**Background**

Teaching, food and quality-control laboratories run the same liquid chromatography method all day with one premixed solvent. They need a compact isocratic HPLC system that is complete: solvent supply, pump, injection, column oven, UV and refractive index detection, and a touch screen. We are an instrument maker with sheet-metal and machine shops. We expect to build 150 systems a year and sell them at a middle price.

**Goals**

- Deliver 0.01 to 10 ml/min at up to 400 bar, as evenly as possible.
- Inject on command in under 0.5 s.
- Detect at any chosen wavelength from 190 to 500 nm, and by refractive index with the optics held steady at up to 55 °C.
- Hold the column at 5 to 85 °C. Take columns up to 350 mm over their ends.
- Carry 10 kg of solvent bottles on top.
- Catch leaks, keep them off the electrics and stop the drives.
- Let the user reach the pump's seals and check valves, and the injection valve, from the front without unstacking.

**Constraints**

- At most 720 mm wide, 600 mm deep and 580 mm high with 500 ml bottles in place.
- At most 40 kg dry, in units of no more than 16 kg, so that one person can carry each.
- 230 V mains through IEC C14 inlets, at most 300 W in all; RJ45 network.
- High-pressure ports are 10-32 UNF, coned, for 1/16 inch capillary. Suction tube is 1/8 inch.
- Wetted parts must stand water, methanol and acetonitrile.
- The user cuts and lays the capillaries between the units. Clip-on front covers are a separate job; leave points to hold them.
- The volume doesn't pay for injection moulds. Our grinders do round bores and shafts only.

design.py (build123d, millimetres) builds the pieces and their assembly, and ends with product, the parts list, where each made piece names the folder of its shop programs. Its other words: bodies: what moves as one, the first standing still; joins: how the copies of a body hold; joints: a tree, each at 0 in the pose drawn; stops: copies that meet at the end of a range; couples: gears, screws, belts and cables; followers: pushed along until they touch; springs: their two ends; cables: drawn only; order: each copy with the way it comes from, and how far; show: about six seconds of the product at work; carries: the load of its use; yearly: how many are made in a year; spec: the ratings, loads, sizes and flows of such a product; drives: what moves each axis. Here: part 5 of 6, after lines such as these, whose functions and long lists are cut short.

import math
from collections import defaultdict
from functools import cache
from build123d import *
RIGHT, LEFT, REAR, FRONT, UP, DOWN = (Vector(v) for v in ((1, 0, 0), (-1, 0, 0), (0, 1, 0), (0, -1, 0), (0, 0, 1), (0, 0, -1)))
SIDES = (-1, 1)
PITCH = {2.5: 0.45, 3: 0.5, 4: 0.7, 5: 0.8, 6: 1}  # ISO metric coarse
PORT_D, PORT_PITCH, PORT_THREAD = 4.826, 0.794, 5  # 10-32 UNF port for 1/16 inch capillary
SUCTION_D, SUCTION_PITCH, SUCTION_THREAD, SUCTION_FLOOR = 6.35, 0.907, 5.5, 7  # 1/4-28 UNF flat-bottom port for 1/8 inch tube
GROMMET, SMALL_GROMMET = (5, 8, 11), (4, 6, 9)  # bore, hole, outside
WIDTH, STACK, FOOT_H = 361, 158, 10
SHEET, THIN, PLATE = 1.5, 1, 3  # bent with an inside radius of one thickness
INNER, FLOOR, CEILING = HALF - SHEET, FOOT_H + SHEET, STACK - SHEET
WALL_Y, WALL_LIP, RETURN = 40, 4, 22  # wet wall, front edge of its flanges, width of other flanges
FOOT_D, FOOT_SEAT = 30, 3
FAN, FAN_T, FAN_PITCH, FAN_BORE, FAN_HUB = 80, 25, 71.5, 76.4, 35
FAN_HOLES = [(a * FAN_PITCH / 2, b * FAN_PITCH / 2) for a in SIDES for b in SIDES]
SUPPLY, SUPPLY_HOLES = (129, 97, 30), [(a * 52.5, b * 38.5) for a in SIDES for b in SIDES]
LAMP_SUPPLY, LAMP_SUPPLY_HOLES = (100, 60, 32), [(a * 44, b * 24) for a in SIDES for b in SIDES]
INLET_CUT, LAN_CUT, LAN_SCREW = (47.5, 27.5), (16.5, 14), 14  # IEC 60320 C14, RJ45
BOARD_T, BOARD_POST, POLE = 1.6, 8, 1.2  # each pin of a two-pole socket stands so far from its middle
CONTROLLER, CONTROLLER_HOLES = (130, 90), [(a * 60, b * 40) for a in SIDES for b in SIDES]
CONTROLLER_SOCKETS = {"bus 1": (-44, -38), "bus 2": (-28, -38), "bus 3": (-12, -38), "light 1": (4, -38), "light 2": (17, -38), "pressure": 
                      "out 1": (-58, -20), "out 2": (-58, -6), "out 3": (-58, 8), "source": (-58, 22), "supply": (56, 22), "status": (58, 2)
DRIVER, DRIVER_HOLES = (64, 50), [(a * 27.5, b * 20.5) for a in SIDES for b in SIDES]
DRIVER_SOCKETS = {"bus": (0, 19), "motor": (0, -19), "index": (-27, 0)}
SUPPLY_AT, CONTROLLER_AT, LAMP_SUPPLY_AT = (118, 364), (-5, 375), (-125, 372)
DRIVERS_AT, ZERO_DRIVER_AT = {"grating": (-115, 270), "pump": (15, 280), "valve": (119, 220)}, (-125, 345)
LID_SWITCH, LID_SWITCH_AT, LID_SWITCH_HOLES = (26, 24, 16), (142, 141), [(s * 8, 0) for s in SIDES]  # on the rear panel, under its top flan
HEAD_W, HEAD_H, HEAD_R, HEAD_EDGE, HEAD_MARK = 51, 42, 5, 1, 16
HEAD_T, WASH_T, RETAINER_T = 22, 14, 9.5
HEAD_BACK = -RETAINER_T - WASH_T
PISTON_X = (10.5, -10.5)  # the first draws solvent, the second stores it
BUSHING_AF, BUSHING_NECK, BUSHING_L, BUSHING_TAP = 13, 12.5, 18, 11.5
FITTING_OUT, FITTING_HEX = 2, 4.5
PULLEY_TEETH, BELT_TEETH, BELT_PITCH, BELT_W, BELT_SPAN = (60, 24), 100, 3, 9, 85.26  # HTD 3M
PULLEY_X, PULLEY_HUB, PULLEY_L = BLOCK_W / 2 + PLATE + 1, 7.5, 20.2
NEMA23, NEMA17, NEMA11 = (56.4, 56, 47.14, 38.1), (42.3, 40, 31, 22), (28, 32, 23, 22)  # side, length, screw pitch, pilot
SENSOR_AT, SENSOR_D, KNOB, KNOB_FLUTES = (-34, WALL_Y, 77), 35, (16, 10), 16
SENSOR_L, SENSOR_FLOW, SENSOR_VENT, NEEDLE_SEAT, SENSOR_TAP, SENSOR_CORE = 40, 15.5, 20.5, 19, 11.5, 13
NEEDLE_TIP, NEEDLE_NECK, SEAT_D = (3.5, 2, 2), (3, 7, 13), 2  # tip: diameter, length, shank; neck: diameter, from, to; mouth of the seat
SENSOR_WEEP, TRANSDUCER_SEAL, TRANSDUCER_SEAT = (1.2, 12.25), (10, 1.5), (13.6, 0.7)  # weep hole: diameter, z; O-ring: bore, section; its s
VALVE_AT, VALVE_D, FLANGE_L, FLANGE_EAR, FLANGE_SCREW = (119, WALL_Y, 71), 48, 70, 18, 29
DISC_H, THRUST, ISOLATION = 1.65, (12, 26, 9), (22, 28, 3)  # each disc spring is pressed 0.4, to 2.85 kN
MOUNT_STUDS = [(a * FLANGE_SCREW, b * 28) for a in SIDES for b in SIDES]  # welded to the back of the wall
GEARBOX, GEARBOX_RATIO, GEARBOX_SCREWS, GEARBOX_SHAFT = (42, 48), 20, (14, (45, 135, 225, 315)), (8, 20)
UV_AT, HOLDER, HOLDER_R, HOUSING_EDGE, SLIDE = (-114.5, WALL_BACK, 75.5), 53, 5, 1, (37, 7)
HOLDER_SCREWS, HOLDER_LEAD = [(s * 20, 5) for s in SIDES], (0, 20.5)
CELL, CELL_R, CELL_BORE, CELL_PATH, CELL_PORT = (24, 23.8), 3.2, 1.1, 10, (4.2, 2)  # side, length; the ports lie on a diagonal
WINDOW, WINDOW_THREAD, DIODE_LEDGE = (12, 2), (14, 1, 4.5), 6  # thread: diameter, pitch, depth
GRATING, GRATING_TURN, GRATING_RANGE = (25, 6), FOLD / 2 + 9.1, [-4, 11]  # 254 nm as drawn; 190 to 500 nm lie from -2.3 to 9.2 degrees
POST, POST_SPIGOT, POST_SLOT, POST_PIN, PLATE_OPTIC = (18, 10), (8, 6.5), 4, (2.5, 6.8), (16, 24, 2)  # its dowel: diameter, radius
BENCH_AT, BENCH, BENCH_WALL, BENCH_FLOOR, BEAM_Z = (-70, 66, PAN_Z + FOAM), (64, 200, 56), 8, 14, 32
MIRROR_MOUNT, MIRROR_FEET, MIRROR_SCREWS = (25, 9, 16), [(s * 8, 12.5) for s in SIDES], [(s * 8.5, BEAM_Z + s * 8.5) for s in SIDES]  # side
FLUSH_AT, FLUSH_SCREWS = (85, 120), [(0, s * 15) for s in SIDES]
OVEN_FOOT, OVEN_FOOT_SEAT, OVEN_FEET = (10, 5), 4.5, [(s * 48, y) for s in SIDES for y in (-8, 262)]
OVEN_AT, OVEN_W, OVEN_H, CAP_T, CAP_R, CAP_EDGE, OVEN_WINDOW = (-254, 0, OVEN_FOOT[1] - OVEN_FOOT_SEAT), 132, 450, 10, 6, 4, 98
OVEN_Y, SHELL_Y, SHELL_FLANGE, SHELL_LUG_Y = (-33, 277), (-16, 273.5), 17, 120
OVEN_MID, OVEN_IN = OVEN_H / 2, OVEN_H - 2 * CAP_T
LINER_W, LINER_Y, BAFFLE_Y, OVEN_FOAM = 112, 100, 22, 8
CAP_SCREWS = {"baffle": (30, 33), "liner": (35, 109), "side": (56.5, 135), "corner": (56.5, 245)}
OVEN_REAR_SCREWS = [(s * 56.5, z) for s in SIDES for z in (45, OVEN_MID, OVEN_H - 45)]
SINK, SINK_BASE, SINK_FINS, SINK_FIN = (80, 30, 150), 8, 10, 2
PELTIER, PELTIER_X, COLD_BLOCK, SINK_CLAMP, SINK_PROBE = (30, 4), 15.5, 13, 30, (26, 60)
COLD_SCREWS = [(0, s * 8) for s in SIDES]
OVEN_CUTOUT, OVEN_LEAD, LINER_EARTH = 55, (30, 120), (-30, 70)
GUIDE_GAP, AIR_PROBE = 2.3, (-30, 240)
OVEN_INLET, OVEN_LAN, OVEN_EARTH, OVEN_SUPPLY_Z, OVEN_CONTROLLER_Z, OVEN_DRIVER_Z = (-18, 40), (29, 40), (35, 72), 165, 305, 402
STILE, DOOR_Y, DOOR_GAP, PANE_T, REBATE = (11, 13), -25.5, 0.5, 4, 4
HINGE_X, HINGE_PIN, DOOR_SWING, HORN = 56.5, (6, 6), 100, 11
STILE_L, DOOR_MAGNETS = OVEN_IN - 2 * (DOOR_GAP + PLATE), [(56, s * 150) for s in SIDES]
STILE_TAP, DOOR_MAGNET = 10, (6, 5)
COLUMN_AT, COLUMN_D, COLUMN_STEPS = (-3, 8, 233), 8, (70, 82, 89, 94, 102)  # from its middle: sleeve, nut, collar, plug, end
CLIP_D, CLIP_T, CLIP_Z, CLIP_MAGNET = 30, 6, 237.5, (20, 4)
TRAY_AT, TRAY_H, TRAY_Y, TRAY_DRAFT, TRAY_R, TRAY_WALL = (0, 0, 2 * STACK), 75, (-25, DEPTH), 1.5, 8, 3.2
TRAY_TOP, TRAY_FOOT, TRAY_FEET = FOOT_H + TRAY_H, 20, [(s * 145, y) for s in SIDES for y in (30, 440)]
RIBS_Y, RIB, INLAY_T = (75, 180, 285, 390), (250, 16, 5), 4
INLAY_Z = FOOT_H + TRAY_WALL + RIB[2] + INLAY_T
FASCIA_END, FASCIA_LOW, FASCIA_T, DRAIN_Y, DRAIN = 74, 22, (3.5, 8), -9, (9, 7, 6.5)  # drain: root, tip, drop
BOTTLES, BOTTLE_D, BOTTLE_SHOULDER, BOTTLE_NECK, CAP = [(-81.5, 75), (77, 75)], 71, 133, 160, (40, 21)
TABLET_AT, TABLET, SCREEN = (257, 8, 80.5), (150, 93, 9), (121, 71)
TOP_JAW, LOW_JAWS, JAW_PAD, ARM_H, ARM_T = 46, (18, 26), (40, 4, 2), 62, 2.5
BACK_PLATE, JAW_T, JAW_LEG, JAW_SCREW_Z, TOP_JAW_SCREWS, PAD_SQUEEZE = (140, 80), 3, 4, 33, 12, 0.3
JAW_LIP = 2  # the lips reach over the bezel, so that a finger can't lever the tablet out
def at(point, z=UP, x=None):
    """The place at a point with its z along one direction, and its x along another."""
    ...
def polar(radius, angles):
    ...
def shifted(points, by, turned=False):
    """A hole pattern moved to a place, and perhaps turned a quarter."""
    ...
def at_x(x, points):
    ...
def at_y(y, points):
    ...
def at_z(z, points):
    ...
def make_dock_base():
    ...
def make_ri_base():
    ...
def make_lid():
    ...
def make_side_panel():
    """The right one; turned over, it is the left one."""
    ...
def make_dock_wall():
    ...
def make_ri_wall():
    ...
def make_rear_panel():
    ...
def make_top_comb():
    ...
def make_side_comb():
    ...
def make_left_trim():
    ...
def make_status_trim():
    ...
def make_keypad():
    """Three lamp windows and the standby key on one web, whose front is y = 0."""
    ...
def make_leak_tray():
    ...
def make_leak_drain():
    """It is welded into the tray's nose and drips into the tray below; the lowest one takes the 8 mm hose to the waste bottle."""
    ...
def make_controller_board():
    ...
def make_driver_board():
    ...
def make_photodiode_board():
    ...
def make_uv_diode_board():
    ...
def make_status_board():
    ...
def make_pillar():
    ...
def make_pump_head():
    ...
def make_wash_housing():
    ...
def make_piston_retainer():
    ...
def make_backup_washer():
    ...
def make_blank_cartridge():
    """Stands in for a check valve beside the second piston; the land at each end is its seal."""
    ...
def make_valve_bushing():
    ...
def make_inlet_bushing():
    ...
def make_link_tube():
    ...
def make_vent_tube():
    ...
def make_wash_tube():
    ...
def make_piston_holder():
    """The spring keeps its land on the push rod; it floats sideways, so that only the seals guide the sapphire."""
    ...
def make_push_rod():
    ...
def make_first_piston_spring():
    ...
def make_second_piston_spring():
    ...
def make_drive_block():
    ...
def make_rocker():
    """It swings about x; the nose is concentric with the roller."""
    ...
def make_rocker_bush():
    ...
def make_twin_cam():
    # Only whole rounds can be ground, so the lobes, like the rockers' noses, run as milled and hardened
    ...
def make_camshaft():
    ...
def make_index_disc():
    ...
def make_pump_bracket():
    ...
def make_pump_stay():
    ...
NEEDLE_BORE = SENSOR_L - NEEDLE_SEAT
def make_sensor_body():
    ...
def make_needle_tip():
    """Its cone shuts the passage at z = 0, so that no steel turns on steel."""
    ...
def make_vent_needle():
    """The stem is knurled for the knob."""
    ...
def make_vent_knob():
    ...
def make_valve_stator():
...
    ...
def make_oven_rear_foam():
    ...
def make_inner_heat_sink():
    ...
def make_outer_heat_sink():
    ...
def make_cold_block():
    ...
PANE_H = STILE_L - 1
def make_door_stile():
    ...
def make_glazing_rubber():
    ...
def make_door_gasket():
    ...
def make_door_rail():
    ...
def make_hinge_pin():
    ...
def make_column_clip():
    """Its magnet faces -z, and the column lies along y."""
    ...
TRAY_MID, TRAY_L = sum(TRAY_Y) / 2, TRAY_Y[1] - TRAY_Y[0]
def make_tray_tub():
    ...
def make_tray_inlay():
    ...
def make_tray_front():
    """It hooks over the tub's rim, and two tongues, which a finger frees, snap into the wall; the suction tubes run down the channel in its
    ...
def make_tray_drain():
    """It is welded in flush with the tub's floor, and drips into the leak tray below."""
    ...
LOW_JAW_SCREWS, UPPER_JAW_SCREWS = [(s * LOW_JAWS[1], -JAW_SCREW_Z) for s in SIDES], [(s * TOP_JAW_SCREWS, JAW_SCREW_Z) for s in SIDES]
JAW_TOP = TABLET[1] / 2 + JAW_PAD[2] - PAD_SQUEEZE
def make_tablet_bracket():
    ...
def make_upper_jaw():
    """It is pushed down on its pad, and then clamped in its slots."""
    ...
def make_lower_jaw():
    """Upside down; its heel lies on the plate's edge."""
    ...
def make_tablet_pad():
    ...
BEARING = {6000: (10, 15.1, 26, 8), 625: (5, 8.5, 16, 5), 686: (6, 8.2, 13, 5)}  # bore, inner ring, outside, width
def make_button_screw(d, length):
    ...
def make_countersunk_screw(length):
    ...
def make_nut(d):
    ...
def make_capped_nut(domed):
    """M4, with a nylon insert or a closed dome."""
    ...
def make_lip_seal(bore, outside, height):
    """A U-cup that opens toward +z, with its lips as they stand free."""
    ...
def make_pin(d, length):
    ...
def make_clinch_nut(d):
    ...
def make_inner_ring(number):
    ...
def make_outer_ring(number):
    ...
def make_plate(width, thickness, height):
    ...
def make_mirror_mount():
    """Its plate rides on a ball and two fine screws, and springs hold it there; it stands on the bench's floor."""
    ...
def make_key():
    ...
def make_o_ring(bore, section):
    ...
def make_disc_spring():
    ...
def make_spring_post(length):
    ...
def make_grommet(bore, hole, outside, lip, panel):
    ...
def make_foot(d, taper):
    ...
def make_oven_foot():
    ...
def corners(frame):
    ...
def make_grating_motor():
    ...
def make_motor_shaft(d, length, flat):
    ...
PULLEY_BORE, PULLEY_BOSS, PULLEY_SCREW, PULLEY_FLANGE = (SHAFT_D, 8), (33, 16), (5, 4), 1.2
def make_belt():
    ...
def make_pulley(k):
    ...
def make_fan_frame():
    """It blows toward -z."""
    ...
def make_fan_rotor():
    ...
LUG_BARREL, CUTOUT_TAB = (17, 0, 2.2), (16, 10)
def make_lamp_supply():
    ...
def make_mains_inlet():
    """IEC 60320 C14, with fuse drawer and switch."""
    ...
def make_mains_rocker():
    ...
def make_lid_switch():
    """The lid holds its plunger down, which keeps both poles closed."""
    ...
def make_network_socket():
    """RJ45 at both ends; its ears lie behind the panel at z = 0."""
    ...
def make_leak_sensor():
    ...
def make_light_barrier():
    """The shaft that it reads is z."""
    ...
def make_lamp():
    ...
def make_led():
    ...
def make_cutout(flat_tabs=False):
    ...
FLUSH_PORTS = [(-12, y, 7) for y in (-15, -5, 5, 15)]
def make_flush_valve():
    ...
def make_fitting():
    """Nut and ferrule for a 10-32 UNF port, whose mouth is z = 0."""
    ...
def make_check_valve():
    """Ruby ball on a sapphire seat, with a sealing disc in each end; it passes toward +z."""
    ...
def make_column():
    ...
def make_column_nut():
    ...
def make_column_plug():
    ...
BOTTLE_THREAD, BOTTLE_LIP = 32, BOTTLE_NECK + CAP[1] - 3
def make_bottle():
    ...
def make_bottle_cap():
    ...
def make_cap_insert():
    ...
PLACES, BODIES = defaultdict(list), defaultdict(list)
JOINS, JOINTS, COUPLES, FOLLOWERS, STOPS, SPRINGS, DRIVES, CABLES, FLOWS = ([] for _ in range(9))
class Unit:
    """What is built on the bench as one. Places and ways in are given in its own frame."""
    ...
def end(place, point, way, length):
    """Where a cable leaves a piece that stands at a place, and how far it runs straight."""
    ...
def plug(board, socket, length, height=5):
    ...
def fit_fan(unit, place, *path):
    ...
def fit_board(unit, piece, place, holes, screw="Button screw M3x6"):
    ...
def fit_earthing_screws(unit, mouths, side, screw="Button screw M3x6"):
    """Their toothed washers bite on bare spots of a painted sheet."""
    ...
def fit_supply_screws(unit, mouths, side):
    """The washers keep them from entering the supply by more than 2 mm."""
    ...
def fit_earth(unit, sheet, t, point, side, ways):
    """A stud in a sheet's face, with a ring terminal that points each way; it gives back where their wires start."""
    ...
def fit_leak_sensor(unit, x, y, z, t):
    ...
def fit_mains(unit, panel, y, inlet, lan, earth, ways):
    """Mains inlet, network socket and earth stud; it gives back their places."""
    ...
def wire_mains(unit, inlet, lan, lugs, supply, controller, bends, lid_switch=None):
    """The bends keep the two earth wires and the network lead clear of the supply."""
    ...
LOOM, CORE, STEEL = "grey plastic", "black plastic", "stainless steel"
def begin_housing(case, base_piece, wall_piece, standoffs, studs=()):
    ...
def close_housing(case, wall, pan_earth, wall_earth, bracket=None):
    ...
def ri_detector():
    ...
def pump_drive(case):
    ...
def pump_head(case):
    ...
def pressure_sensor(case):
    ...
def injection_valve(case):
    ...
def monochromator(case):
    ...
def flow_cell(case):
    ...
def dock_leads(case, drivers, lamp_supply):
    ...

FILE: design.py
def docking_housing():
    case = Unit("dock", Pos(0, 0, STACK))
    shell = begin_housing(case, "Dock base", "Dock wall", [hole for place in DRIVERS_AT.values() for hole in shifted(DRIVER_HOLES, place)], shifted(MOUNT_STUDS, VALVE_AT[::2]))
    case.put("Small grommet", at((UV_AT[0] + HOLDER_LEAD[0], WALL_Y, UV_AT[2] + HOLDER_LEAD[1]), FRONT), REAR * 10, snap=shell[0])
    for fit in (pressure_sensor, pump_drive, pump_head, injection_valve, monochromator, flow_cell):
        fit(case)
    drivers = {axis: fit_board(case, "Driver board", Pos(*place, FOOT_H + BOARD_POST), DRIVER_HOLES) for axis, place in DRIVERS_AT.items()}
    lamp_supply = at((*LAMP_SUPPLY_AT, FLOOR), UP, REAR)
    case.put("Lamp supply", lamp_supply, UP * 150)
    case.fix("Button screw M3x6", at_z(FOOT_H, shifted(LAMP_SUPPLY_HOLES, LAMP_SUPPLY_AT, True)), DOWN)
    dock_leads(case, drivers, lamp_supply)
    arm = case.unit("tablet arm", Pos(TABLET_AT))
    arm.put("Tablet bracket", Location())
    jaws = arm.put("Lower jaw", [at((x, 0, 0), DOWN, LEFT) for x, _ in LOW_JAW_SCREWS], DOWN * 25)
    arm.fix("Button screw M3x6", at_y(ARM_T + JAW_LEG, LOW_JAW_SCREWS), REAR)
    close_housing(case, *shell, arm)
    # The tablet is charged off the product. It reaches the modules' network sockets through the laboratory's wireless router.
    tablet, screen = case.put_pair("Tablet", "Tablet screen", Pos(TABLET_AT), UP * (JAW_LIP + 1), FRONT * 20, body=None, inner=Pos(0, 0.5 - TABLET[2], -SCREEN[1] / 2))
    JOINS.extend([*([tablet, hook, "rests"] for hook in jaws), [screen, tablet, "glue"]])
    clamp = case.unit("upper jaw", Pos(TABLET_AT))
    clamp.put("Tablet pad", at((0, -TABLET[2] / 2 - 1, JAW_TOP), DOWN), DOWN * 10, glue=clamp.put("Upper jaw", Location()))
    case.take(clamp, UP * 25)
    case.fix("Button screw M3x6", [Vector(TABLET_AT) + p for p in at_y(ARM_T + JAW_LEG, UPPER_JAW_SCREWS)], REAR)
    return case


# ---- Column oven
def oven_liner(oven):
    inside, front = oven.unit("liner"), LINER_Y - THIN
    liner = inside.put("Oven liner", Location())
    fit_cap_nuts(inside, liner, cap_screws("liner"))
    earth = fit_earth(inside, liner, THIN, (LINER_EARTH[0], LINER_Y, LINER_EARTH[1]), REAR, [UP])[0]
    inside.put("Inner heat sink", at((0, front, OVEN_MID), UP, LEFT), FRONT * 20)
    inside.put("Oven rear foam", at((0, LINER_Y + OVEN_FOAM, OVEN_MID), FRONT), REAR * 30, glue=liner)
    inside.put("Oven cut-out", [at((0, LINER_Y, OVEN_MID + s * OVEN_CUTOUT), REAR, UP) for s in SIDES], REAR * 10)
    inside.fix("Button screw M3x8", at_y(LINER_Y + 1, shifted(SINK_FIXINGS, (0, OVEN_MID))), REAR)
    leak = fit_leak_sensor(inside, OVEN_LEAK[0], front, OVEN_LEAK[1], THIN)
    inside.put("Oven grommet", at((OVEN_LEAD[0], front, OVEN_LEAD[1]), FRONT), REAR * 10, snap=liner)
    for s in SIDES:
        inside.put("Oven side foam", at((s * LINER_W / 2, LINER_Y - SIDE_FOAM_L / 2, OVEN_MID), RIGHT * s), RIGHT * s * 20, glue=liner)
    inside.put("Peltier element", [Pos(s * PELTIER_X, front + PELTIER[1] / 2, OVEN_MID - PELTIER[0] / 2) for s in SIDES], REAR * 20)
    hot = front + PELTIER[1] + COLD_BLOCK
    sink = inside.unit("outer sink", Pos(0, hot, OVEN_MID))
    sink.put("Outer heat sink", Location())
    sink.put("Cold block", at((0, -COLD_BLOCK, 0), REAR), FRONT * 10)
    sink.fix("Socket screw M3x14", at_y(SINK_BASE, COLD_SCREWS), REAR)
    probe = at(*at_y(0, [SINK_PROBE]), FRONT, UP)
    sink.put("Thermistor", probe, FRONT * 10)
    sink.fix("Button screw M4x8", at_y(-0.75, [SINK_PROBE]), FRONT)
    inside.take(sink, REAR * 20)
    inside.fix("Socket screw M3x30", at_y(hot + SINK_BASE, SINK_CLAMPS), REAR)
    fans = []
    for side, base_y in ((FRONT, front), (REAR, hot)):
        fans.append(at(Vector(0, base_y, OVEN_MID) + side * SINK[1], side))
        fit_fan(inside, fans[-1], side * 20)
        screws = lambda rise: [(fans[-1] * Pos(x, y, FAN_T + rise)).position for x, y in FAN_HOLES]
        if side == FRONT:
            guide = inside.put("Air guide", Location(), FRONT * 70)
            inside.put("Oven grommet", at((OVEN_LEAD[0], GUIDE_Y - THIN, OVEN_LEAD[1]), FRONT), FRONT * 10, snap=guide)
        else:
            inside.fix("Washer M3", screws(0), side)
        inside.fix("Socket screw M3x55", screws(THIN if side == FRONT else 0.5), side)
    oven.take(inside, UP * 20)
    return Pos(0, hot, OVEN_MID) * probe, leak, fans, earth


def fit_cap_nuts(unit, sheet, screws):
    for s in SIDES:
        unit.fix("Clinch nut M3", at_z(OVEN_MID + s * (OVEN_IN / 2 - THIN), screws), DOWN * s, press=sheet)


def fit_cap_screws(oven, face, side):
    oven.fix("Washer M3", at_z(face - side.Z * 4, cap_screws(*CAP_SCREWS)), side)
    oven.fix("Socket screw M3x10", at_z(face - side.Z * 3.5, cap_screws(*CAP_SCREWS)), side)


def oven_door(oven):
    door, body = oven.unit("door", Pos(0, DOOR_Y, OVEN_MID)), "door"
    pane, stiles = door.put("Door pane", Pos(0, 0, -PANE_H / 2), body=body), []
    for s in SIDES:
        edge = door.unit("left stile" if s < 0 else "right stile", at((0, 0, 0), UP * s, RIGHT * s))
        stiles.append(stile := edge.put("Door stile", Location(), body=body))
        JOINS.append([edge.put("Glazing rubber", Location(), LEFT * 10, body=body, glue=stile), pane, "clamp"])
        edge.put("Door gasket", Pos(0, STILE[1] / 2, 0), REAR * 10, body=body, glue=stile)
        if s > 0:
            magnets = edge.put("Door magnet", [at(p, REAR) for p in at_y(STILE[1] / 2 - 2, DOOR_MAGNETS)], REAR * 10, body=body, glue=stile)
        door.take(edge, RIGHT * s * 10)
    rails = []
    for s in SIDES:
        outer = s * (STILE_L / 2 + PLATE)
        rails.append(door.put("Door rail", at((0, 0, outer), DOWN * s, LEFT * s), UP * s * 10, body=body))
        door.fix("Hinge pin", [(-HINGE_X, 0, outer)], UP * s, body=body, glue=stiles[0])
        door.fix("Countersunk screw M4x12", [(HINGE_X, 0, outer)], UP * s, body=body)
    oven.take(door, UP * 10, FRONT * 30)
    return magnets, rails


def column_oven():
    oven = Unit("oven", Pos(OVEN_AT))
    floor = oven.put("Lower cap", Location())
    oven.put("Oven foot", [Pos(*p, OVEN_FOOT_SEAT) for p in OVEN_FEET], DOWN * 10, press=floor)
    sink_probe, leak, fans, earth = oven_liner(oven)
    guide = oven.unit("baffle")
    baffle = guide.put("Oven baffle", Location())
    fit_cap_nuts(guide, baffle, cap_screws("baffle"))
    air_probe = at((AIR_PROBE[0], BAFFLE_Y + THIN, AIR_PROBE[1]), REAR, DOWN)  # in the air that has just passed the column
    guide.put("Probe stud", air_probe, REAR * 15, weld=baffle)
    guide.put("Thermistor", air_probe, REAR * 15)
    guide.fix("Toothed washer M4", [air_probe.position + REAR * 0.75], REAR)
    guide.fix("Nut M4", [air_probe.position + REAR * 1.55], REAR)
    holder = guide.unit("clip", at((COLUMN_AT[0], BAFFLE_Y, CLIP_Z), FRONT))
    clip = holder.put("Column clip", Location())
    holder.put("Clip magnet", Location(), DOWN * 10, glue=clip, magnet=baffle)
    oven.take(guide, FRONT * 70)
    walls = []
    for s in SIDES:
        shell = oven.unit("left side" if s < 0 else "right side")
        walls.append(shell.put("Oven side", at((0, 0, OVEN_MID), UP * s, RIGHT * s)))
        fit_cap_nuts(shell, walls[-1], [p for p in cap_screws("side", "corner") if p[0] * s > 0])
        shell.fix("Clinch nut M3", [(x, SHELL_Y[1] - THIN, z) for x, z in OVEN_REAR_SCREWS if x * s > 0], FRONT, press=walls[-1])
        if s < 0:  # it draws the outer sink's heat out of the rear compartment
            inner = THIN - OVEN_W / 2
            shell.put("Fan stud", [at(p, RIGHT) for p in at_x(-OVEN_W / 2, EXHAUST_STUDS)], LEFT * 40, press=walls[-1])
            fans.append(at((inner, *EXHAUST), RIGHT))
            fit_fan(shell, fans[-1], RIGHT * 40)
            shell.fix("Lock nut M4", at_x(inner + FAN_T, EXHAUST_STUDS), RIGHT)
        oven.take(shell, RIGHT * s * 40)
    fit_cap_screws(oven, 0, DOWN)
    oven.take(holder, FRONT * 60)
    column = oven.unit("column", Pos(COLUMN_AT))
    tube = column.put("Column", Location(), snap=clip)
    column.steps[-1]["put"] += [column.copy(piece, at(UP * s * COLUMN_STEPS[k], UP * s)) for piece, k in (("Column nut", 1), ("Column plug", 3)) for s in SIDES]
    oven.take(column, FRONT * 50)
    magnets, rails = oven_door(oven)
    oven.joint("door", (-HINGE_X, DOOR_Y, OVEN_MID), DOWN, range=[0, DOOR_SWING], holds_by=[magnets[0], walls[1]])
    STOPS.extend([{"joint": "door", "at": 0, "between": [magnets[0], walls[1]]}, {"joint": "door", "at": DOOR_SWING, "between": [rails[0], walls[0]]}])
    oven.put("Oven cap", at((0, 0, OVEN_H), DOWN, LEFT), UP * 20)
    fit_cap_screws(oven, OVEN_H, UP)

    rear = oven.unit("rear")
    panel = rear.put("Oven rear", Location())
    rear.put("Standoff M3x8", [at(p, FRONT) for p in at_y(OVEN_BACK, OVEN_STANDOFFS[0] + OVEN_STANDOFFS[1])], REAR * 10, press=panel)
    mains = fit_mains(rear, panel, OVEN_BACK, OVEN_INLET, OVEN_LAN, OVEN_EARTH, (LEFT, UP, LEFT + UP))
    supply = at((0, SHELL_Y[1], OVEN_SUPPLY_Z), FRONT, DOWN)
    rear.put("Power supply", supply, FRONT * 40)
    fit_supply_screws(rear, at_y(OVEN_BACK, OVEN_SUPPLY_SCREWS), REAR)
    controller = fit_board(rear, "Controller board", at((0, OVEN_BACK - BOARD_POST, OVEN_CONTROLLER_Z), FRONT, UP), CONTROLLER_HOLES)
    driver = fit_board(rear, "Driver board", at((0, OVEN_BACK - BOARD_POST, OVEN_DRIVER_Z), FRONT), DRIVER_HOLES)
    oven.take(rear, REAR * 45)
    fit_earthing_screws(oven, at_y(OVEN_BACK, OVEN_REAR_SCREWS), REAR)

    wire_mains(oven, *mains, supply, controller, ([(6, 227, 72)], [], []))
    oven.lead(2.4, "green plastic", earth, (LINER_EARTH[0], 200, 99), (14, 235, 92), mains[2][2])
    board = lambda name, length: plug(controller, CONTROLLER_SOCKETS[name], length)
    bridge = lambda x: plug(driver, shifted([(x, 0)], DRIVER_SOCKETS["motor"])[0], 40)
    lane, edge = LINER_Y + OVEN_FOAM + 4, PELTIER_W / 2
    for s in SIDES:  # each Peltier element has its own bridge and cut-out
        element = lambda z, x: [end(Location(), (s * edge, LINER_Y + 1.5, z), RIGHT * s, 5.2), (s * (edge + 5.2), lane, z), (s * x, lane, z)]
        tab = lambda side, length: end(Location(), (side * CUTOUT_TAB[0], LINER_Y + CUTOUT_TAB[1], OVEN_MID + s * OVEN_CUTOUT), RIGHT * side, length)
        oven.lead(1.6, "red plastic", *element(OVEN_MID + s * 10, 0)[:2], tab(s, 20))
        oven.lead(1.6, "red plastic", tab(-s, 31), (-s * 47, lane + 18, OVEN_MID + s * OVEN_CUTOUT), (-s * 47, lane + 18, 320), (-s * 10, 190, 350 + s * 4), bridge(s * 2))
        oven.lead(1.6, CORE, *element(OVEN_MID - s * 10, 55), (s * 55, lane + 24, 315), (s * 22, 190, 340), bridge(s * 6))
    oven.lead(4, LOOM, board("bus 1", 30), (45, 230, 380), plug(driver, DRIVER_SOCKETS["bus"], 30))
    oven.twin(1.4, RIGHT, end(fans[0], (OVEN_LEAD[0], -FAN / 2, 12), FRONT, OVEN_MID - FAN / 2 - OVEN_LEAD[1]), (OVEN_LEAD[0], 195, OVEN_LEAD[1]), board("out 1", 65), plus=LEFT)
    oven.twin(1.4, RIGHT + UP, end(fans[1], (FAN / 2, 0, 12), RIGHT, 10), (50, 185, OVEN_MID), board("out 2", 70), plus=LEFT)
    oven.twin(1.4, RIGHT, end(fans[2], (-15, -FAN / 2, 12), FRONT, 25), board("out 3", 60), plus=LEFT)
    way_out, probe = (OVEN_LEAD[0], OVEN_LEAD[1] - 1.5), lambda place, length: end(place, (LUG_BARREL[0], 0, 1.5), RIGHT, length)
    oven.lead(1.2, LOOM, probe(air_probe, 80), *[(way_out[0], y, way_out[1]) for y in (BAFFLE_Y + 6, 205)], board("heat 1", 50))
    oven.lead(1.2, LOOM, probe(sink_probe, 9), (SINK_PROBE[0], 200, 311), board("heat 2", 50))
    oven.lead(2, LOOM, leak, (OVEN_LEAK[0], 178, OVEN_LEAK[1]), (45, 178, 200), board("leak", 60))
    return oven


def bottle_tray():
    tray = Unit("tray", Pos(TRAY_AT))
    tub = tray.put("Tray tub", Location())
    tray.put("Tray drain", Pos(0, DRAIN_Y, FOOT_H), DOWN * 10, weld=tub)
    tray.put("Tray foot", [Pos(*p, FOOT_H) for p in TRAY_FEET], DOWN * 10)
    tray.fix("Button screw M4x10", at_z(FOOT_H - FOOT_SEAT, TRAY_FEET), DOWN)
    tray.fix("Sealing washer", at_z(FOOT_H + TRAY_WALL, TRAY_FEET), UP)
    tray.fix("Dome nut M4", at_z(FOOT_H + TRAY_WALL + 0.8, TRAY_FEET), UP)
    inlay = tray.put("Tray inlay", Pos(0, TRAY_MID, INLAY_Z - INLAY_T), UP * 80, rests=tub)
    tray.put("Tray front", Location(), UP.rotate(Axis.X, TRAY_DRAFT) * 70, snap=tub)
    for k, place in enumerate(BOTTLES):
        flask = tray.unit(f"bottle {k + 1}", Pos(*place, INLAY_Z))
        flask.put("Bottle", Location(), rests=inlay)
        JOINS.append([*flask.put_pair("Bottle cap", "Cap insert", Pos(0, 0, BOTTLE_NECK), UP * 25, body=None, inner=Pos(0, 0, CAP[1])), "press"])
        tray.take(flask, UP * 80)
    return tray


SYSTEM = Unit("system")
SYSTEM.take(ri_detector())
SYSTEM.take(docking_housing(), UP * 30)
SYSTEM.take(bottle_tray(), UP * 30)
SYSTEM.take(column_oven(), LEFT * 30)
JOINS.extend([f"Foot-{k + 5}", "Lid-1", "rests"] for k in range(4))
JOINS.extend([f"Tray foot-{k + 1}", "Lid-2", "rests"] for k in range(4))


# ---------------------------------------------------------------- materials, finishes and what is bought
WHITE, WALL_GREY, NAVY, NAVY_METAL = "#f2f4f6 paint", "#b4c2ce paint", "#1b3350 plastic", "#1b3350 paint"
DC01, ALU, SS316 = "steel DC01", "aluminium 6061-T6", "stainless steel 316"
MADE = [
    (DC01, WHITE, "Dock base, RI base, Lid, Side panel, Rear panel, Oven side, Oven rear"),
    ("mild steel S235", WHITE, "Tablet bracket"),
    (DC01, WALL_GREY, "Dock wall, RI wall"),
    (DC01, "zinc steel", "Bench carrier"),
    ("mild steel S235", "zinc steel", "Pump bracket, Pump stay"),
    ("stainless steel 304", STEEL, "Oven liner, Valve flange"),
    ("stainless steel 430", STEEL, "Oven baffle"),
    ("stainless steel 303", STEEL, "Piston holder, Valve body, Stator ring, Valve shaft, Grating shaft, Hinge pin, Bearing spacer, Lever spacer"),
    (SS316, STEEL, "Pump head, Wash housing, Valve bushing, Inlet bushing, Link tube, Vent tube, Wash tube, Sensor body, Vent needle, Valve stator, Flow cell, Window screw, "
                   "RI cell block, RI port, Drain tube"),
    ("case-hardening steel 16MnCr5", "ground steel", "Twin cam, Push rod, Rocker"),  # the lobes are finish-milled before hardening and not ground
    ("steel C45", "ground steel", "Camshaft"),
    ("spring steel", "steel", "First piston spring, Second piston spring, Lever spring"),
    ("phosphor bronze", "bronze", "Rocker bush"),
    ("brass C360", "brass", "Grating lever, Grating pinion"),
    (ALU, "aluminium", "Drive block, Piston retainer, Index disc, Valve coupling, Valve mount, Pillar, Exchanger spool, Cold block, Lamp house"),
    (ALU, "black anodised aluminium", "Optical block, Optic post, RI bench, Zero holder"),
    (ALU, NAVY_METAL, "Cell holder, Diode housing, Cell slide"),
    ("aluminium 5052-H32", "black anodised aluminium", "Optical lid, RI lid"),
    ("aluminium 5052-H32", NAVY_METAL, "Cell cover"),
    ("aluminium 5052-H32", "aluminium", "Air guide"),
    ("aluminium 5052-H32", WHITE, "Door rail"),
    ("aluminium 6063-T6", WHITE, "Door stile"),
    ("aluminium 6063-T6", "aluminium", "Inner heat sink, Outer heat sink, Lamp heat sink"),
    ("PPS-GF40", "#c9b48a plastic", "Rotor seal, Backup washer, Blank cartridge, Needle tip"),
    ("phenolic laminate", "brown plastic", "Lamp insulator"),
    ("PTFE", "white plastic", "Window gasket, RI gasket, Light tube"),
    ("PP V0", "white plastic", "Oven cap, Lower cap"),
    ("acetal (POM)", "white plastic", "Bench spacer"),
    ("acetal (POM)", NAVY, "Vent knob"),
    ("PA12", WHITE, "Left trim, Status trim, Tray front, Upper jaw, Lower jaw"),
    ("PA12", NAVY, "Column clip"),
    ("PP", "white plastic", "Leak tray, Leak drain, Drip pan, Pan drain, Tray tub, Tray drain, Tray inlay"),
    ("rubber EPDM", "#1b3350 rubber", "Top comb, Side comb"),
    ("rubber EPDM", "grey rubber", "Glazing rubber, Door gasket, Tablet pad"),
    ("silicone", "#dfe4ea rubber", "Keypad"),
    ("foam", "dark grey plastic", "Foam floor, Foam roof, Foam end, Foam side, Foam lead side, Oven side foam, Oven rear foam"),  # closed-cell, so that it soaks up no solvent
    ("FR4", "green plastic", "Controller board, Driver board, Photodiode board, UV diode board, Status board"),
]
NORMS = {"Button screw": "ISO7380", "Socket screw": "ISO4762", "Countersunk screw": "ISO10642", "Set screw": "ISO4026", "Tapping screw": "TAPPING", "Nut": "ISO4032",
         "Lock nut": "ISO10511", "Dome nut": "DIN1587", "Thin nut": "ISO4035", "Washer": "ISO7089", "Clinch nut": "CLINCH", "Standoff": "STANDOFF", "Dowel": "ISO2338"}
STANDARD = {"Earth stud": "STUD M4x10", "Fan stud": "STUD M4x35", "Wash plug": "ISO4026 M4x5",
            "O-ring": "ORING 3.5x1", "Transducer O-ring": "ORING 10x1.5", "LED": "LED 5", "Cover magnet": "MAGNET 4x2", "Door magnet": "MAGNET 6x5",
            **{f"Bearing {number} {ring}": f"BEARING {number}" for number in BEARING for ring in ("inner", "outer")}}


def thread(d, start, way, length, male=False, pitch=None):
    return {"male": male, "d": d, "pitch": pitch or PITCH[d], "from": Vector(start), "to": Vector(start) + way * length}


def taps(d, places, way, length):
    return [thread(d, (x, y, 0), way, length) for x, y in places]


def unit_parts(name, *parts):
    """The parts of something bought: piece, material, finish, grams and threads."""
    return {piece: {"bought": name, "material": material, "finish": finish, "grams": grams, **({"threads": list(threads)} if threads else {})}
            for piece, material, finish, grams, *threads in parts}


def port_thread(mouth, side):
    return thread(PORT_D, mouth, -side, PORT_THREAD, pitch=PORT_PITCH)


BOUGHT = [
    ("rubber foot 30 x 10 with steel washer", ("Foot", "rubber", "#8795a5 rubber", 9)),
    ("rubber foot 20 x 10 with steel washer", ("Tray foot", "rubber", "#d5dbe2 rubber", 4)),
    ("push-in rubber bumper 10 x 5", ("Oven foot", "rubber", "black rubber", 0.5)),
    ("steel weld stud M4 x 10 without flange", ("Wall stud", "mild steel S235", "steel", 0.8, thread(4, (0, 0, 0), UP, 10, True))),
    ("stainless weld stud M4 x 10 without flange", ("Probe stud", "stainless steel 304", STEEL, 0.8, thread(4, (0, 0, 0), UP, 10, True))),
    ("rubber grommet 5 x 8 x 11 for a 1.5 mm panel", ("Grommet", "rubber", "black rubber", 0.4)),
    ("rubber grommet for a 6 mm hole, 6 x 4, 1.5 mm panel", ("Small grommet", "rubber", "black rubber", 0.2)),
    ("silicone grommet 5 x 8 x 11 for a 1 mm panel", ("Oven grommet", "silicone", "black rubber", 0.4)),
    ("self-adhesive tie mount 12.5 x 12.5 with cable tie", ("Tie mount", "PA6", "white plastic", 0.5)),
    ("ptfe washer M4, 4.3 x 9 x 0.8", ("Sealing washer", "PTFE", "white plastic", 0.08)),
    ("ptfe washer M3, 3.2 x 7 x 0.5", ("Sealing washer M3", "PTFE", "white plastic", 0.03)),
    ("disc magnet 20 x 4, NdFeB N42SH, to 150 C", ("Clip magnet", "NdFeB", "nickel", 9.4)),
    ("toothed lock washer DIN 6798 M4", ("Toothed washer M4", "spring steel", STEEL, 0.2)),
    ("toothed lock washer DIN 6798 M3", ("Toothed washer M3", "spring steel", STEEL, 0.06)),
    ("thumb screw M3 x 30", ("Thumb screw", "steel", NAVY_METAL, 6, thread(3, (0, 0, 0), DOWN, 30, True))),
    ("spring anchor post M3 x 7", ("Short spring post", "steel", "steel", 0.8, thread(3, (0, 0, 0), DOWN, 3, True))),
    ("spring anchor post M3 x 15", ("Long spring post", "steel", "steel", 1.3, thread(3, (0, 0, 0), DOWN, 3, True))),
    ("parallel key DIN 6885 A 3 x 3 x 20", ("Key", "steel C45", "steel", 1.4)),
    ("sintered bush 8 x 12 x 12", ("Rod bush", "sintered bronze", "bronze", 5)),
    ("sintered bush 12 x 16 x 8", ("Valve bush", "sintered bronze", "bronze", 4.6)),
    ("disc spring DIN 2093 A 25, 2.9 kN", ("Disc spring", "spring steel", "blackened steel", 4.4)),
    ("stainless thrust ball bearing 51101", ("Thrust bearing", "stainless steel 420", STEEL, 13.6), ("Thrust washer", "stainless steel 420", STEEL, 8.4)),
    ("NEMA 23 stepper motor 56 x 56, 1.2 N m, 2.8 A", ("Pump motor", "steel", "black paint", 691), ("Pump motor shaft", "steel", "ground steel", 9.4)),
    ("NEMA 11 stepper motor 28 x 32, 0.06 N m, 0.67 A", ("Grating motor", "steel", "black paint", 107, *taps(2.5, corners(NEMA11), DOWN, 2.5)), ("Grating motor shaft", "steel", "ground steel", 3.5)),
    ("NEMA 11 stepper motor 28 x 32 with a short shaft, 0.06 N m, 0.67 A", ("Zero motor", "steel", "black paint", 107, *taps(2.5, corners(NEMA11), DOWN, 2.5)),
     ("Zero motor shaft", "steel", "ground steel", 2.9)),
    (f"NEMA 17 stepper motor with planetary gearbox {GEARBOX_RATIO}:1, 5 N m, 1.7 A", ("Valve motor", "steel", "black paint", 650, *taps(3, polar(*GEARBOX_SCREWS), DOWN, 6)),
     ("Valve motor shaft", "steel", "ground steel", 12)),
    *((f"timing pulley HTD 3M, {PULLEY_TEETH[k]} teeth, 9 mm belt, bore {PULLEY_BORE[k]}",
       (piece, "aluminium", "aluminium", grams, thread(PULLEY_SCREW[k], (PULLEY_BORE[k] / 2, 0, PULLEY_HUB / 2), RIGHT, (PULLEY_BOSS[k] - PULLEY_BORE[k]) / 2)))
      for k, (piece, grams) in enumerate((("Cam pulley", 98.6), ("Motor pulley", 14.3)))),
    ("timing belt HTD 3M, 9 wide, 300 long, 100 teeth", ("Belt", "rubber", "black rubber", 5.9)),
    ("axial fan 80 x 80 x 25 with brushless motor, 24 V 2.4 W, 64 m3/h, to 90 C", ("Fan frame", "PBT", "black plastic", 43.5), ("Fan rotor", "PBT", "dark grey plastic", 30)),
    ("enclosed power supply 230 V to 24 V 108 W, 4.5 A", ("Power supply", "aluminium", "aluminium", 340, *taps(3, SUPPLY_HOLES, UP, 3))),
    ("deuterium lamp supply module 24 V 36 W", ("Lamp supply", "aluminium", "aluminium", 220, *taps(3, LAMP_SUPPLY_HOLES, UP, 5))),
    ("C14 mains inlet module with rocker switch and fuse T 2 A, 250 V, snap-in", ("Mains inlet", "PA6", "black plastic", 27), ("Mains rocker", "PC", "black plastic", 1.5)),
    ("two-pole plunger switch 250 V 10 A, closed while pressed, with flat tabs", ("Lid switch", "PBT", "black plastic", 15, *taps(3, LID_SWITCH_HOLES, UP, 6))),
    ("RJ45 panel coupler", ("Network socket", "ABS", "black plastic", 12, *taps(3, [(s * LAN_SCREW, 0) for s in SIDES], DOWN, 5))),
    ("crimp ring terminal M4, 0.5 to 1.5 mm2", ("Ring terminal", "copper", "tin", 0.8)),
    ("NTC thermistor 10 k in a ring lug", ("Thermistor", "copper", "tin", 1)),
    ("leak sensor 3.3 V, M6 stud", ("Leak sensor", "PP", "white plastic", 4, thread(6, (0, 0, 0), DOWN, 8, True))),
    ("slotted light barrier sensor 3.3 V, 5 mm", ("Light barrier", "PC", "black plastic", 3)),
    ("pressure transducer 600 bar, M10 x 1 with PEEK nose seal, bridge 3.3 V", ("Pressure transducer", SS316, STEEL, 31, thread(10, (0, 0, -0.5), UP, 10.5, True, 1))),
    ("deuterium lamp 30 W on its flange", ("Deuterium lamp", "quartz glass", "aluminium", 60)),
    ("cartridge heater 6 x 20, 24 V 40 W", ("Cartridge heater", "stainless steel", STEEL, 4)),
    ("bimetal thermal cut-out 70 C, 10 A", ("Bench cut-out", "bakelite", "aluminium", 6)),
    ("bimetal thermal cut-out 110 C with flat tabs, 10 A", ("Oven cut-out", "bakelite", "aluminium", 6)),
    ("solenoid flush valve 24 V 2.5 W on its manifold", ("Flush valve", "PEEK", "black plastic", 70, *taps(3, FLUSH_SCREWS, UP, 6), *(port_thread(mouth, LEFT) for mouth in FLUSH_PORTS))),
    ("Peltier element 30 x 30, 24 V 1.8 A", ("Peltier element", "ceramic", "white plastic", 14)),
    ("tablet 6 inch with its own battery", ("Tablet", "ABS", NAVY, 250), ("Tablet screen", "glass", "#dfe6ee plastic", 25)),
    ("capillary fitting 10-32 UNF with ferrule, 1/16 inch", ("Fitting", SS316, STEEL, 2.6, thread(PORT_D, (0, 0, FITTING_OUT), DOWN, 6.4, True, PORT_PITCH))),
    ("check valve cartridge, ruby ball, sapphire seat and PEEK sealing discs", ("Check valve", SS316, STEEL, 3)),
    ("sapphire piston 1/8 inch x 50", ("Sapphire piston", "sapphire", "clear", 1.6)),
    ("spring-loaded PTFE piston seal 1/8 x 1/4 inch", ("Piston seal", "PTFE", "black plastic", 0.15)),
    ("spring-loaded PTFE shaft seal 22 x 28 x 3", ("Isolation seal", "PTFE", "black plastic", 1.1)),
    ("fused silica window 12 x 2", ("Cell window", "glass", "clear", 0.5)),
    ("plane glass plate 12 x 16 x 2", ("Zero glass", "glass", "clear", 1)),
    ("kinematic mirror mount 25 x 25, two fine screws with locks", ("Mirror mount", "aluminium", "black anodised aluminium", 20, *(thread(3, p, UP, 6) for p in at_z(BENCH_FLOOR, MIRROR_FEET)))),
    ("mounted optical slit 0.5 x 5, 1/2 inch round", ("Round slit", "aluminium", "black paint", 0.7)),
    ("refractometer cell, two chambers, fused silica", ("RI cell", "glass", "clear", 2.4)),
    ("concave grating 25 x 25, 1200 lines/mm", ("Grating", "glass", "chrome", 9)),
    ("front-surface mirror 16 x 24", ("Mirror", "glass", "chrome", 2)),
    ("fused silica beam splitter 16 x 24", ("Beam splitter", "glass", "clear", 1.7)),
    ("collimating lens 16 x 24, focal length 83", ("Lens", "glass", "clear", 2)),
    ("mounted optical slit 16 x 24", ("Slit", "aluminium", "black paint", 2)),
    ("toughened glass pane 4 mm, cut to size", ("Door pane", "glass", "clear", 440)),
    ("HPLC column 4.6 x 150, 10-32 UNF ends, with plugs", ("Column", SS316, STEEL, 75), ("Column nut", "PEEK", NAVY, 0.5), ("Column plug", "PEEK", NAVY, 0.8)),
    ("glass solvent bottle 500 ml, GL32", ("Bottle", "glass", "#e6eaee plastic", 230, thread(BOTTLE_THREAD, (0, 0, BOTTLE_NECK), UP, CAP[1] - 3, True, 4))),
    ("solvent bottle cap GL32 with tube insert", ("Bottle cap", "PP", "#0f62f5 plastic", 10, thread(BOTTLE_THREAD, (0, 0, 0), UP, CAP[1] - 3, pitch=4)), ("Cap insert", "PTFE", "white plastic", 10)),
]
PLANNED_THREADS = {
    "Pump head": [thread(10, (x, HEAD_BACK - HEAD_T / 2, s * HEAD_H / 2), DOWN * s, BUSHING_TAP, pitch=1) for x in PISTON_X for s in SIDES],
    "Valve bushing": [thread(10, (0, 0, 0), UP, BUSHING_NECK - 2, True, 1), port_thread((0, 0, BUSHING_L), UP)],
    "Inlet bushing": [thread(10, (0, 0, 0), UP, BUSHING_NECK - 2, True, 1), thread(SUCTION_D, (0, 0, BUSHING_L), DOWN, SUCTION_THREAD, pitch=SUCTION_PITCH)],
    "Sensor body": [thread(8, (0, 0, SENSOR_L), DOWN, SENSOR_TAP, pitch=1), thread(10, (0, 0, TRANSDUCER_SEAT[1]), UP, SENSOR_TAP - TRANSDUCER_SEAT[1], pitch=1), port_thread((SENSOR_D / 2, 0, SENSOR_VENT), RIGHT)],
    "Vent needle": [thread(8, (0, 0, NEEDLE_NECK[2]), UP, NEEDLE_BORE - 1 - NEEDLE_NECK[2], True, 1)],
    "Flow cell": [thread(WINDOW_THREAD[0], (0, s * CELL[1] / 2, 0), FRONT * s, WINDOW_THREAD[2], pitch=WINDOW_THREAD[1]) for s in SIDES],
    "Window screw": [thread(WINDOW_THREAD[0], (0, 0, 0.8), UP, WINDOW_SCREW_L - 0.8, True, WINDOW_THREAD[1])],
    "Door stile": [thread(4, (HINGE_X, 0, s * STILE_L / 2), DOWN * s, STILE_TAP) for s in SIDES],
    "Hinge pin": [thread(4, (0, 0, -3), DOWN, 9, True)],
}

PIECES = {name: {"folder": name.lower().replace(" ", "_"), "material": material, "finish": finish} for material, finish, names in MADE for name in names.split(", ")}
PIECES |= {name: {"bought": f"{NORMS[kind]} {size}", "finish": STEEL} for name in PLACES for kind, _, size in [name.rpartition(" ")] if kind in NORMS}
PIECES |= {name: {"bought": norm} for name, norm in STANDARD.items()}
for item in BOUGHT:
    PIECES |= unit_parts(*item)
for name, threads in PLANNED_THREADS.items():
    PIECES[name]["threads"] = threads
for name in ("Belt", "Piston seal", "Isolation seal"):  # the seals' lips are 0.8 thick
    PIECES[name]["flexible"] = True
for name in ("O-ring", "Transducer O-ring"):  # FKM isn't fit for acetonitrile
    PIECES[name]["material"] = "rubber FFKM"

if __name__ == "__main__":
    assembly = Compound(children=[
        *[place * make_ri_base() for place in PLACES["RI base"]],  # RI base
        *[place * make_leak_tray() for place in PLACES["Leak tray"]],  # Leak tray
        *[place * make_leak_drain() for place in PLACES["Leak drain"]],  # Leak drain
        *[place * make_ri_wall() for place in PLACES["RI wall"]],  # RI wall
        *[place * make_left_trim() for place in PLACES["Left trim"]],  # Left trim
        *[place * make_status_trim() for place in PLACES["Status trim"]],  # Status trim
        *[place * make_keypad() for place in PLACES["Keypad"]],  # Keypad
        *[place * make_status_board() for place in PLACES["Status board"]],  # Status board
        *[place * make_ri_port() for place in PLACES["RI port"]],  # RI port
        *[place * make_pillar() for place in PLACES["Pillar"]],  # Pillar
        *[place * make_bench_carrier() for place in PLACES["Bench carrier"]],  # Bench carrier
        *[place * make_drip_pan() for place in PLACES["Drip pan"]],  # Drip pan
        *[place * make_pan_drain() for place in PLACES["Pan drain"]],  # Pan drain
        *[place * make_drain_tube() for place in PLACES["Drain tube"]],  # Drain tube
        *[place * make_foam_floor() for place in PLACES["Foam floor"]],  # Foam floor
        *[place * make_bench_spacer() for place in PLACES["Bench spacer"]],  # Bench spacer
        *[place * make_ri_bench() for place in PLACES["RI bench"]],  # RI bench
        *[place * make_optic_post() for place in PLACES["Optic post"]],  # Optic post
        *[place * make_ri_cell_block() for place in PLACES["RI cell block"]],  # RI cell block
        *[place * make_ri_gasket() for place in PLACES["RI gasket"]],  # RI gasket
        *[place * make_exchanger_spool() for place in PLACES["Exchanger spool"]],  # Exchanger spool
        *[place * make_photodiode_board() for place in PLACES["Photodiode board"]],  # Photodiode board
        *[place * make_ri_lid() for place in PLACES["RI lid"]],  # RI lid
        *[place * make_zero_holder() for place in PLACES["Zero holder"]],  # Zero holder
        *[place * make_foam_roof() for place in PLACES["Foam roof"]],  # Foam roof
        *[place * make_foam_side() for place in PLACES["Foam side"]],  # Foam side
        *[place * make_foam_lead_side() for place in PLACES["Foam lead side"]],  # Foam lead side
        *[place * make_foam_end() for place in PLACES["Foam end"]],  # Foam end
        *[place * make_controller_board() for place in PLACES["Controller board"]],  # Controller board
        *[place * make_rear_panel() for place in PLACES["Rear panel"]],  # Rear panel
        *[place * make_lid() for place in PLACES["Lid"]],  # Lid
        *[place * make_side_panel() for place in PLACES["Side panel"]],  # Side panel
        *[place * make_side_comb() for place in PLACES["Side comb"]],  # Side comb
        *[place * make_top_comb() for place in PLACES["Top comb"]],  # Top comb
        *[place * make_dock_base() for place in PLACES["Dock base"]],  # Dock base
        *[place * make_dock_wall() for place in PLACES["Dock wall"]],  # Dock wall
        *[place * make_sensor_body() for place in PLACES["Sensor body"]],  # Sensor body
        *[place * make_vent_needle() for place in PLACES["Vent needle"]],  # Vent needle
        *[place * make_needle_tip() for place in PLACES["Needle tip"]],  # Needle tip
        *[place * make_vent_knob() for place in PLACES["Vent knob"]],  # Vent knob
        *[place * make_vent_tube() for place in PLACES["Vent tube"]],  # Vent tube
        *[place * make_drive_block() for place in PLACES["Drive block"]],  # Drive block
        *[place * make_twin_cam() for place in PLACES["Twin cam"]],  # Twin cam
        *[place * make_camshaft() for place in PLACES["Camshaft"]],  # Camshaft
        *[place * make_rocker() for place in PLACES["Rocker"]],  # Rocker
        *[place * make_rocker_bush() for place in PLACES["Rocker bush"]],  # Rocker bush
        *[place * make_pump_stay() for place in PLACES["Pump stay"]],  # Pump stay
        *[place * make_pump_bracket() for place in PLACES["Pump bracket"]],  # Pump bracket
        *[place * make_index_disc() for place in PLACES["Index disc"]],  # Index disc
        *[place * make_push_rod() for place in PLACES["Push rod"]],  # Push rod

        *[place * make_piston_holder() for place in PLACES["Piston holder"]],  # Piston holder
        *[place * make_first_piston_spring() for place in PLACES["First piston spring"]],  # First piston spring
        *[place * make_second_piston_spring() for place in PLACES["Second piston spring"]],  # Second piston spring
        *[place * make_piston_retainer() for place in PLACES["Piston retainer"]],  # Piston retainer
        *[place * make_wash_housing() for place in PLACES["Wash housing"]],  # Wash housing
        *[place * make_backup_washer() for place in PLACES["Backup washer"]],  # Backup washer
        *[place * make_wash_tube() for place in PLACES["Wash tube"]],  # Wash tube
        *[place * make_pump_head() for place in PLACES["Pump head"]],  # Pump head
        *[place * make_blank_cartridge() for place in PLACES["Blank cartridge"]],  # Blank cartridge
        *[place * make_valve_bushing() for place in PLACES["Valve bushing"]],  # Valve bushing
        *[place * make_inlet_bushing() for place in PLACES["Inlet bushing"]],  # Inlet bushing
        *[place * make_link_tube() for place in PLACES["Link tube"]],  # Link tube
        *[place * make_valve_body() for place in PLACES["Valve body"]],  # Valve body
        *[place * make_valve_shaft() for place in PLACES["Valve shaft"]],  # Valve shaft
        *[place * make_rotor_seal() for place in PLACES["Rotor seal"]],  # Rotor seal
        *[place * make_stator_ring() for place in PLACES["Stator ring"]],  # Stator ring
        *[place * make_valve_stator() for place in PLACES["Valve stator"]],  # Valve stator
        *[place * make_valve_flange() for place in PLACES["Valve flange"]],  # Valve flange
        *[place * make_valve_mount() for place in PLACES["Valve mount"]],  # Valve mount
        *[place * make_valve_coupling() for place in PLACES["Valve coupling"]],  # Valve coupling
        *[place * make_optical_block() for place in PLACES["Optical block"]],  # Optical block
        *[place * make_bearing_spacer() for place in PLACES["Bearing spacer"]],  # Bearing spacer
        *[place * make_grating_shaft() for place in PLACES["Grating shaft"]],  # Grating shaft
        *[place * make_lever_spacer() for place in PLACES["Lever spacer"]],  # Lever spacer
        *[place * make_grating_lever() for place in PLACES["Grating lever"]],  # Grating lever
        *[place * make_grating_pinion() for place in PLACES["Grating pinion"]],  # Grating pinion
        *[place * make_lever_spring() for place in PLACES["Lever spring"]],  # Lever spring
        *[place * make_optical_lid() for place in PLACES["Optical lid"]],  # Optical lid
        *[place * make_lamp_house() for place in PLACES["Lamp house"]],  # Lamp house
        *[place * make_lamp_heat_sink() for place in PLACES["Lamp heat sink"]],  # Lamp heat sink
        *[place * make_lamp_insulator() for place in PLACES["Lamp insulator"]],  # Lamp insulator
        *[place * make_light_tube() for place in PLACES["Light tube"]],  # Light tube
        *[place * make_uv_diode_board() for place in PLACES["UV diode board"]],  # UV diode board
        *[place * make_cell_holder() for place in PLACES["Cell holder"]],  # Cell holder
        *[place * make_flow_cell() for place in PLACES["Flow cell"]],  # Flow cell
        *[place * make_window_gasket() for place in PLACES["Window gasket"]],  # Window gasket
        *[place * make_window_screw() for place in PLACES["Window screw"]],  # Window screw
        *[place * make_cell_slide() for place in PLACES["Cell slide"]],  # Cell slide
        *[place * make_cell_cover() for place in PLACES["Cell cover"]],  # Cell cover
        *[place * make_diode_housing() for place in PLACES["Diode housing"]],  # Diode housing
        *[place * make_driver_board() for place in PLACES["Driver board"]],  # Driver board
        *[place * make_tablet_bracket() for place in PLACES["Tablet bracket"]],  # Tablet bracket
        *[place * make_tablet_pad() for place in PLACES["Tablet pad"]],  # Tablet pad
        *[place * make_upper_jaw() for place in PLACES["Upper jaw"]],  # Upper jaw
        *[place * make_lower_jaw() for place in PLACES["Lower jaw"]],  # Lower jaw
        *[place * make_tray_tub() for place in PLACES["Tray tub"]],  # Tray tub
        *[place * make_tray_drain() for place in PLACES["Tray drain"]],  # Tray drain
        *[place * make_tray_inlay() for place in PLACES["Tray inlay"]],  # Tray inlay
        *[place * make_tray_front() for place in PLACES["Tray front"]],  # Tray front
        *[place * make_oven_cap() for place in PLACES["Oven cap"]],  # Oven cap
        *[place * make_lower_cap() for place in PLACES["Lower cap"]],  # Lower cap
        *[place * make_oven_liner() for place in PLACES["Oven liner"]],  # Oven liner
        *[place * make_inner_heat_sink() for place in PLACES["Inner heat sink"]],  # Inner heat sink
        *[place * make_oven_rear_foam() for place in PLACES["Oven rear foam"]],  # Oven rear foam
        *[place * make_oven_side_foam() for place in PLACES["Oven side foam"]],  # Oven side foam
        *[place * make_outer_heat_sink() for place in PLACES["Outer heat sink"]],  # Outer heat sink
        *[place * make_cold_block() for place in PLACES["Cold block"]],  # Cold block
        *[place * make_oven_baffle() for place in PLACES["Oven baffle"]],  # Oven baffle
        *[place * make_air_guide() for place in PLACES["Air guide"]],  # Air guide
        *[place * make_column_clip() for place in PLACES["Column clip"]],  # Column clip
        *[place * make_oven_side() for place in PLACES["Oven side"]],  # Oven side
        *[place * make_door_stile() for place in PLACES["Door stile"]],  # Door stile
        *[place * make_glazing_rubber() for place in PLACES["Glazing rubber"]],  # Glazing rubber
        *[place * make_door_gasket() for place in PLACES["Door gasket"]],  # Door gasket
        *[place * make_door_rail() for place in PLACES["Door rail"]],  # Door rail
        *[place * make_hinge_pin() for place in PLACES["Hinge pin"]],  # Hinge pin
        *[place * make_oven_rear() for place in PLACES["Oven rear"]],  # Oven rear
        *[place * make_plate(PLATE_OPTIC[0], PLATE_OPTIC[2], PLATE_OPTIC[1]) for place in PLACES["Beam splitter"]],  # Beam splitter
        *[place * make_inner_ring(6000) for place in PLACES["Bearing 6000 inner"]],  # Bearing 6000 inner
        *[place * make_outer_ring(6000) for place in PLACES["Bearing 6000 outer"]],  # Bearing 6000 outer
        *[place * make_inner_ring(625) for place in PLACES["Bearing 625 inner"]],  # Bearing 625 inner
        *[place * make_outer_ring(625) for place in PLACES["Bearing 625 outer"]],  # Bearing 625 outer
        *[place * make_inner_ring(686) for place in PLACES["Bearing 686 inner"]],  # Bearing 686 inner
        *[place * make_outer_ring(686) for place in PLACES["Bearing 686 outer"]],  # Bearing 686 outer
        *[place * make_belt() for place in PLACES["Belt"]],  # Belt
        *[place * make_cutout() for place in PLACES["Bench cut-out"]],  # Bench cut-out
        *[place * make_bottle() for place in PLACES["Bottle"]],  # Bottle
        *[place * make_bottle_cap() for place in PLACES["Bottle cap"]],  # Bottle cap
        *[place * make_button_screw(3, 4) for place in PLACES["Button screw M3x4"]],  # Button screw M3x4
        *[place * make_button_screw(3, 5) for place in PLACES["Button screw M3x5"]],  # Button screw M3x5
        *[place * make_button_screw(3, 6) for place in PLACES["Button screw M3x6"]],  # Button screw M3x6
        *[place * make_button_screw(3, 8) for place in PLACES["Button screw M3x8"]],  # Button screw M3x8
        *[place * make_button_screw(4, 10) for place in PLACES["Button screw M4x10"]],  # Button screw M4x10
        *[place * make_button_screw(4, 12) for place in PLACES["Button screw M4x12"]],  # Button screw M4x12
        *[place * make_button_screw(4, 35) for place in PLACES["Button screw M4x35"]],  # Button screw M4x35
        *[place * make_button_screw(4, 8) for place in PLACES["Button screw M4x8"]],  # Button screw M4x8
        *[place * make_pulley(0) for place in PLACES["Cam pulley"]],  # Cam pulley
        *[place * make_cap_insert() for place in PLACES["Cap insert"]],  # Cap insert
        *[place * make_pin(6, 20) for place in PLACES["Cartridge heater"]],  # Cartridge heater
        *[place * make_pin(*WINDOW) for place in PLACES["Cell window"]],  # Cell window
        *[place * make_check_valve() for place in PLACES["Check valve"]],  # Check valve
        *[place * make_clinch_nut(3) for place in PLACES["Clinch nut M3"]],  # Clinch nut M3
        *[place * make_clinch_nut(4) for place in PLACES["Clinch nut M4"]],  # Clinch nut M4
        *[place * make_pin(*CLIP_MAGNET) for place in PLACES["Clip magnet"]],  # Clip magnet
        *[place * make_column() for place in PLACES["Column"]],  # Column
        *[place * make_column_nut() for place in PLACES["Column nut"]],  # Column nut
        *[place * make_column_plug() for place in PLACES["Column plug"]],  # Column plug
        *[place * make_countersunk_screw(12) for place in PLACES["Countersunk screw M4x12"]],  # Countersunk screw M4x12
        *[place * make_pin(4, 2) for place in PLACES["Cover magnet"]],  # Cover magnet
        *[place * make_lamp() for place in PLACES["Deuterium lamp"]],  # Deuterium lamp
        *[place * make_disc_spring() for place in PLACES["Disc spring"]],  # Disc spring
        *[place * make_capped_nut(domed=True) for place in PLACES["Dome nut M4"]],  # Dome nut M4
        *[place * make_pin(*DOOR_MAGNET) for place in PLACES["Door magnet"]],  # Door magnet
        *[place * make_plate(OVEN_WINDOW + 2 * (REBATE - 1), PANE_T, PANE_H) for place in PLACES["Door pane"]],  # Door pane
        *[place * make_pin(2.5, 8) for place in PLACES["Dowel 2.5x8"]],  # Dowel 2.5x8
        *[place * make_pin(2.5, 18) for place in PLACES["Dowel 2.5x18"]],  # Dowel 2.5x18
        *[place * make_pin(3, 14) for place in PLACES["Dowel 3x14"]],  # Dowel 3x14
        *[place * make_pin(3, 16) for place in PLACES["Dowel 3x16"]],  # Dowel 3x16
        *[place * make_pin(3, 36) for place in PLACES["Dowel 3x36"]],  # Dowel 3x36
        *[place * make_pin(5, 12) for place in PLACES["Dowel 5x12"]],  # Dowel 5x12
        *[place * make_pin(6, 55) for place in PLACES["Dowel 6x55"]],  # Dowel 6x55
        *[place * make_pin(4, 10) for place in PLACES["Earth stud"]],  # Earth stud
        *[place * make_fan_frame() for place in PLACES["Fan frame"]],  # Fan frame
        *[place * make_fan_rotor() for place in PLACES["Fan rotor"]],  # Fan rotor
        *[place * make_pin(4, 35) for place in PLACES["Fan stud"]],  # Fan stud
        *[place * make_fitting() for place in PLACES["Fitting"]],  # Fitting
        *[place * make_flush_valve() for place in PLACES["Flush valve"]],  # Flush valve
        *[place * make_foot(FOOT_D, 0) for place in PLACES["Foot"]],  # Foot
        *[place * make_plate(*GRATING, GRATING[0]) for place in PLACES["Grating"]],  # Grating
        *[place * make_grating_motor() for place in PLACES["Grating motor"]],  # Grating motor
        *[place * make_motor_shaft(5, 20, 0) for place in PLACES["Grating motor shaft"]],  # Grating motor shaft
        *[place * make_grommet(*GROMMET, 1.8, SHEET) for place in PLACES["Grommet"]],  # Grommet
        *[place * make_lip_seal(*ISOLATION) for place in PLACES["Isolation seal"]],  # Isolation seal
        *[place * make_key() for place in PLACES["Key"]],  # Key
        *[place * make_led() for place in PLACES["LED"]],  # LED
        *[place * make_lamp_supply() for place in PLACES["Lamp supply"]],  # Lamp supply
        *[place * make_leak_sensor() for place in PLACES["Leak sensor"]],  # Leak sensor
        *[place * make_plate(PLATE_OPTIC[0], PLATE_OPTIC[2], PLATE_OPTIC[1]) for place in PLACES["Lens"]],  # Lens
        *[place * make_lid_switch() for place in PLACES["Lid switch"]],  # Lid switch
        *[place * make_light_barrier() for place in PLACES["Light barrier"]],  # Light barrier
        *[place * make_capped_nut(domed=False) for place in PLACES["Lock nut M4"]],  # Lock nut M4
        *[place * make_spring_post(15.2) for place in PLACES["Long spring post"]],  # Long spring post
        *[place * make_mains_inlet() for place in PLACES["Mains inlet"]],  # Mains inlet
        *[place * make_mains_rocker() for place in PLACES["Mains rocker"]],  # Mains rocker
        *[place * make_plate(PLATE_OPTIC[0], PLATE_OPTIC[2], PLATE_OPTIC[1]) for place in PLACES["Mirror"]],  # Mirror
        *[place * make_mirror_mount() for place in PLACES["Mirror mount"]],  # Mirror mount
        *[place * make_pulley(1) for place in PLACES["Motor pulley"]],  # Motor pulley
        *[place * make_network_socket() for place in PLACES["Network socket"]],  # Network socket
        *[place * make_nut(4) for place in PLACES["Nut M4"]],  # Nut M4
        *[place * make_o_ring(3.5, 1) for place in PLACES["O-ring"]],  # O-ring
        *[place * make_o_ring(*TRANSDUCER_SEAL) for place in PLACES["Transducer O-ring"]],  # Transducer O-ring
        *[place * make_cutout(flat_tabs=True) for place in PLACES["Oven cut-out"]],  # Oven cut-out
        *[place * make_oven_foot() for place in PLACES["Oven foot"]],  # Oven foot
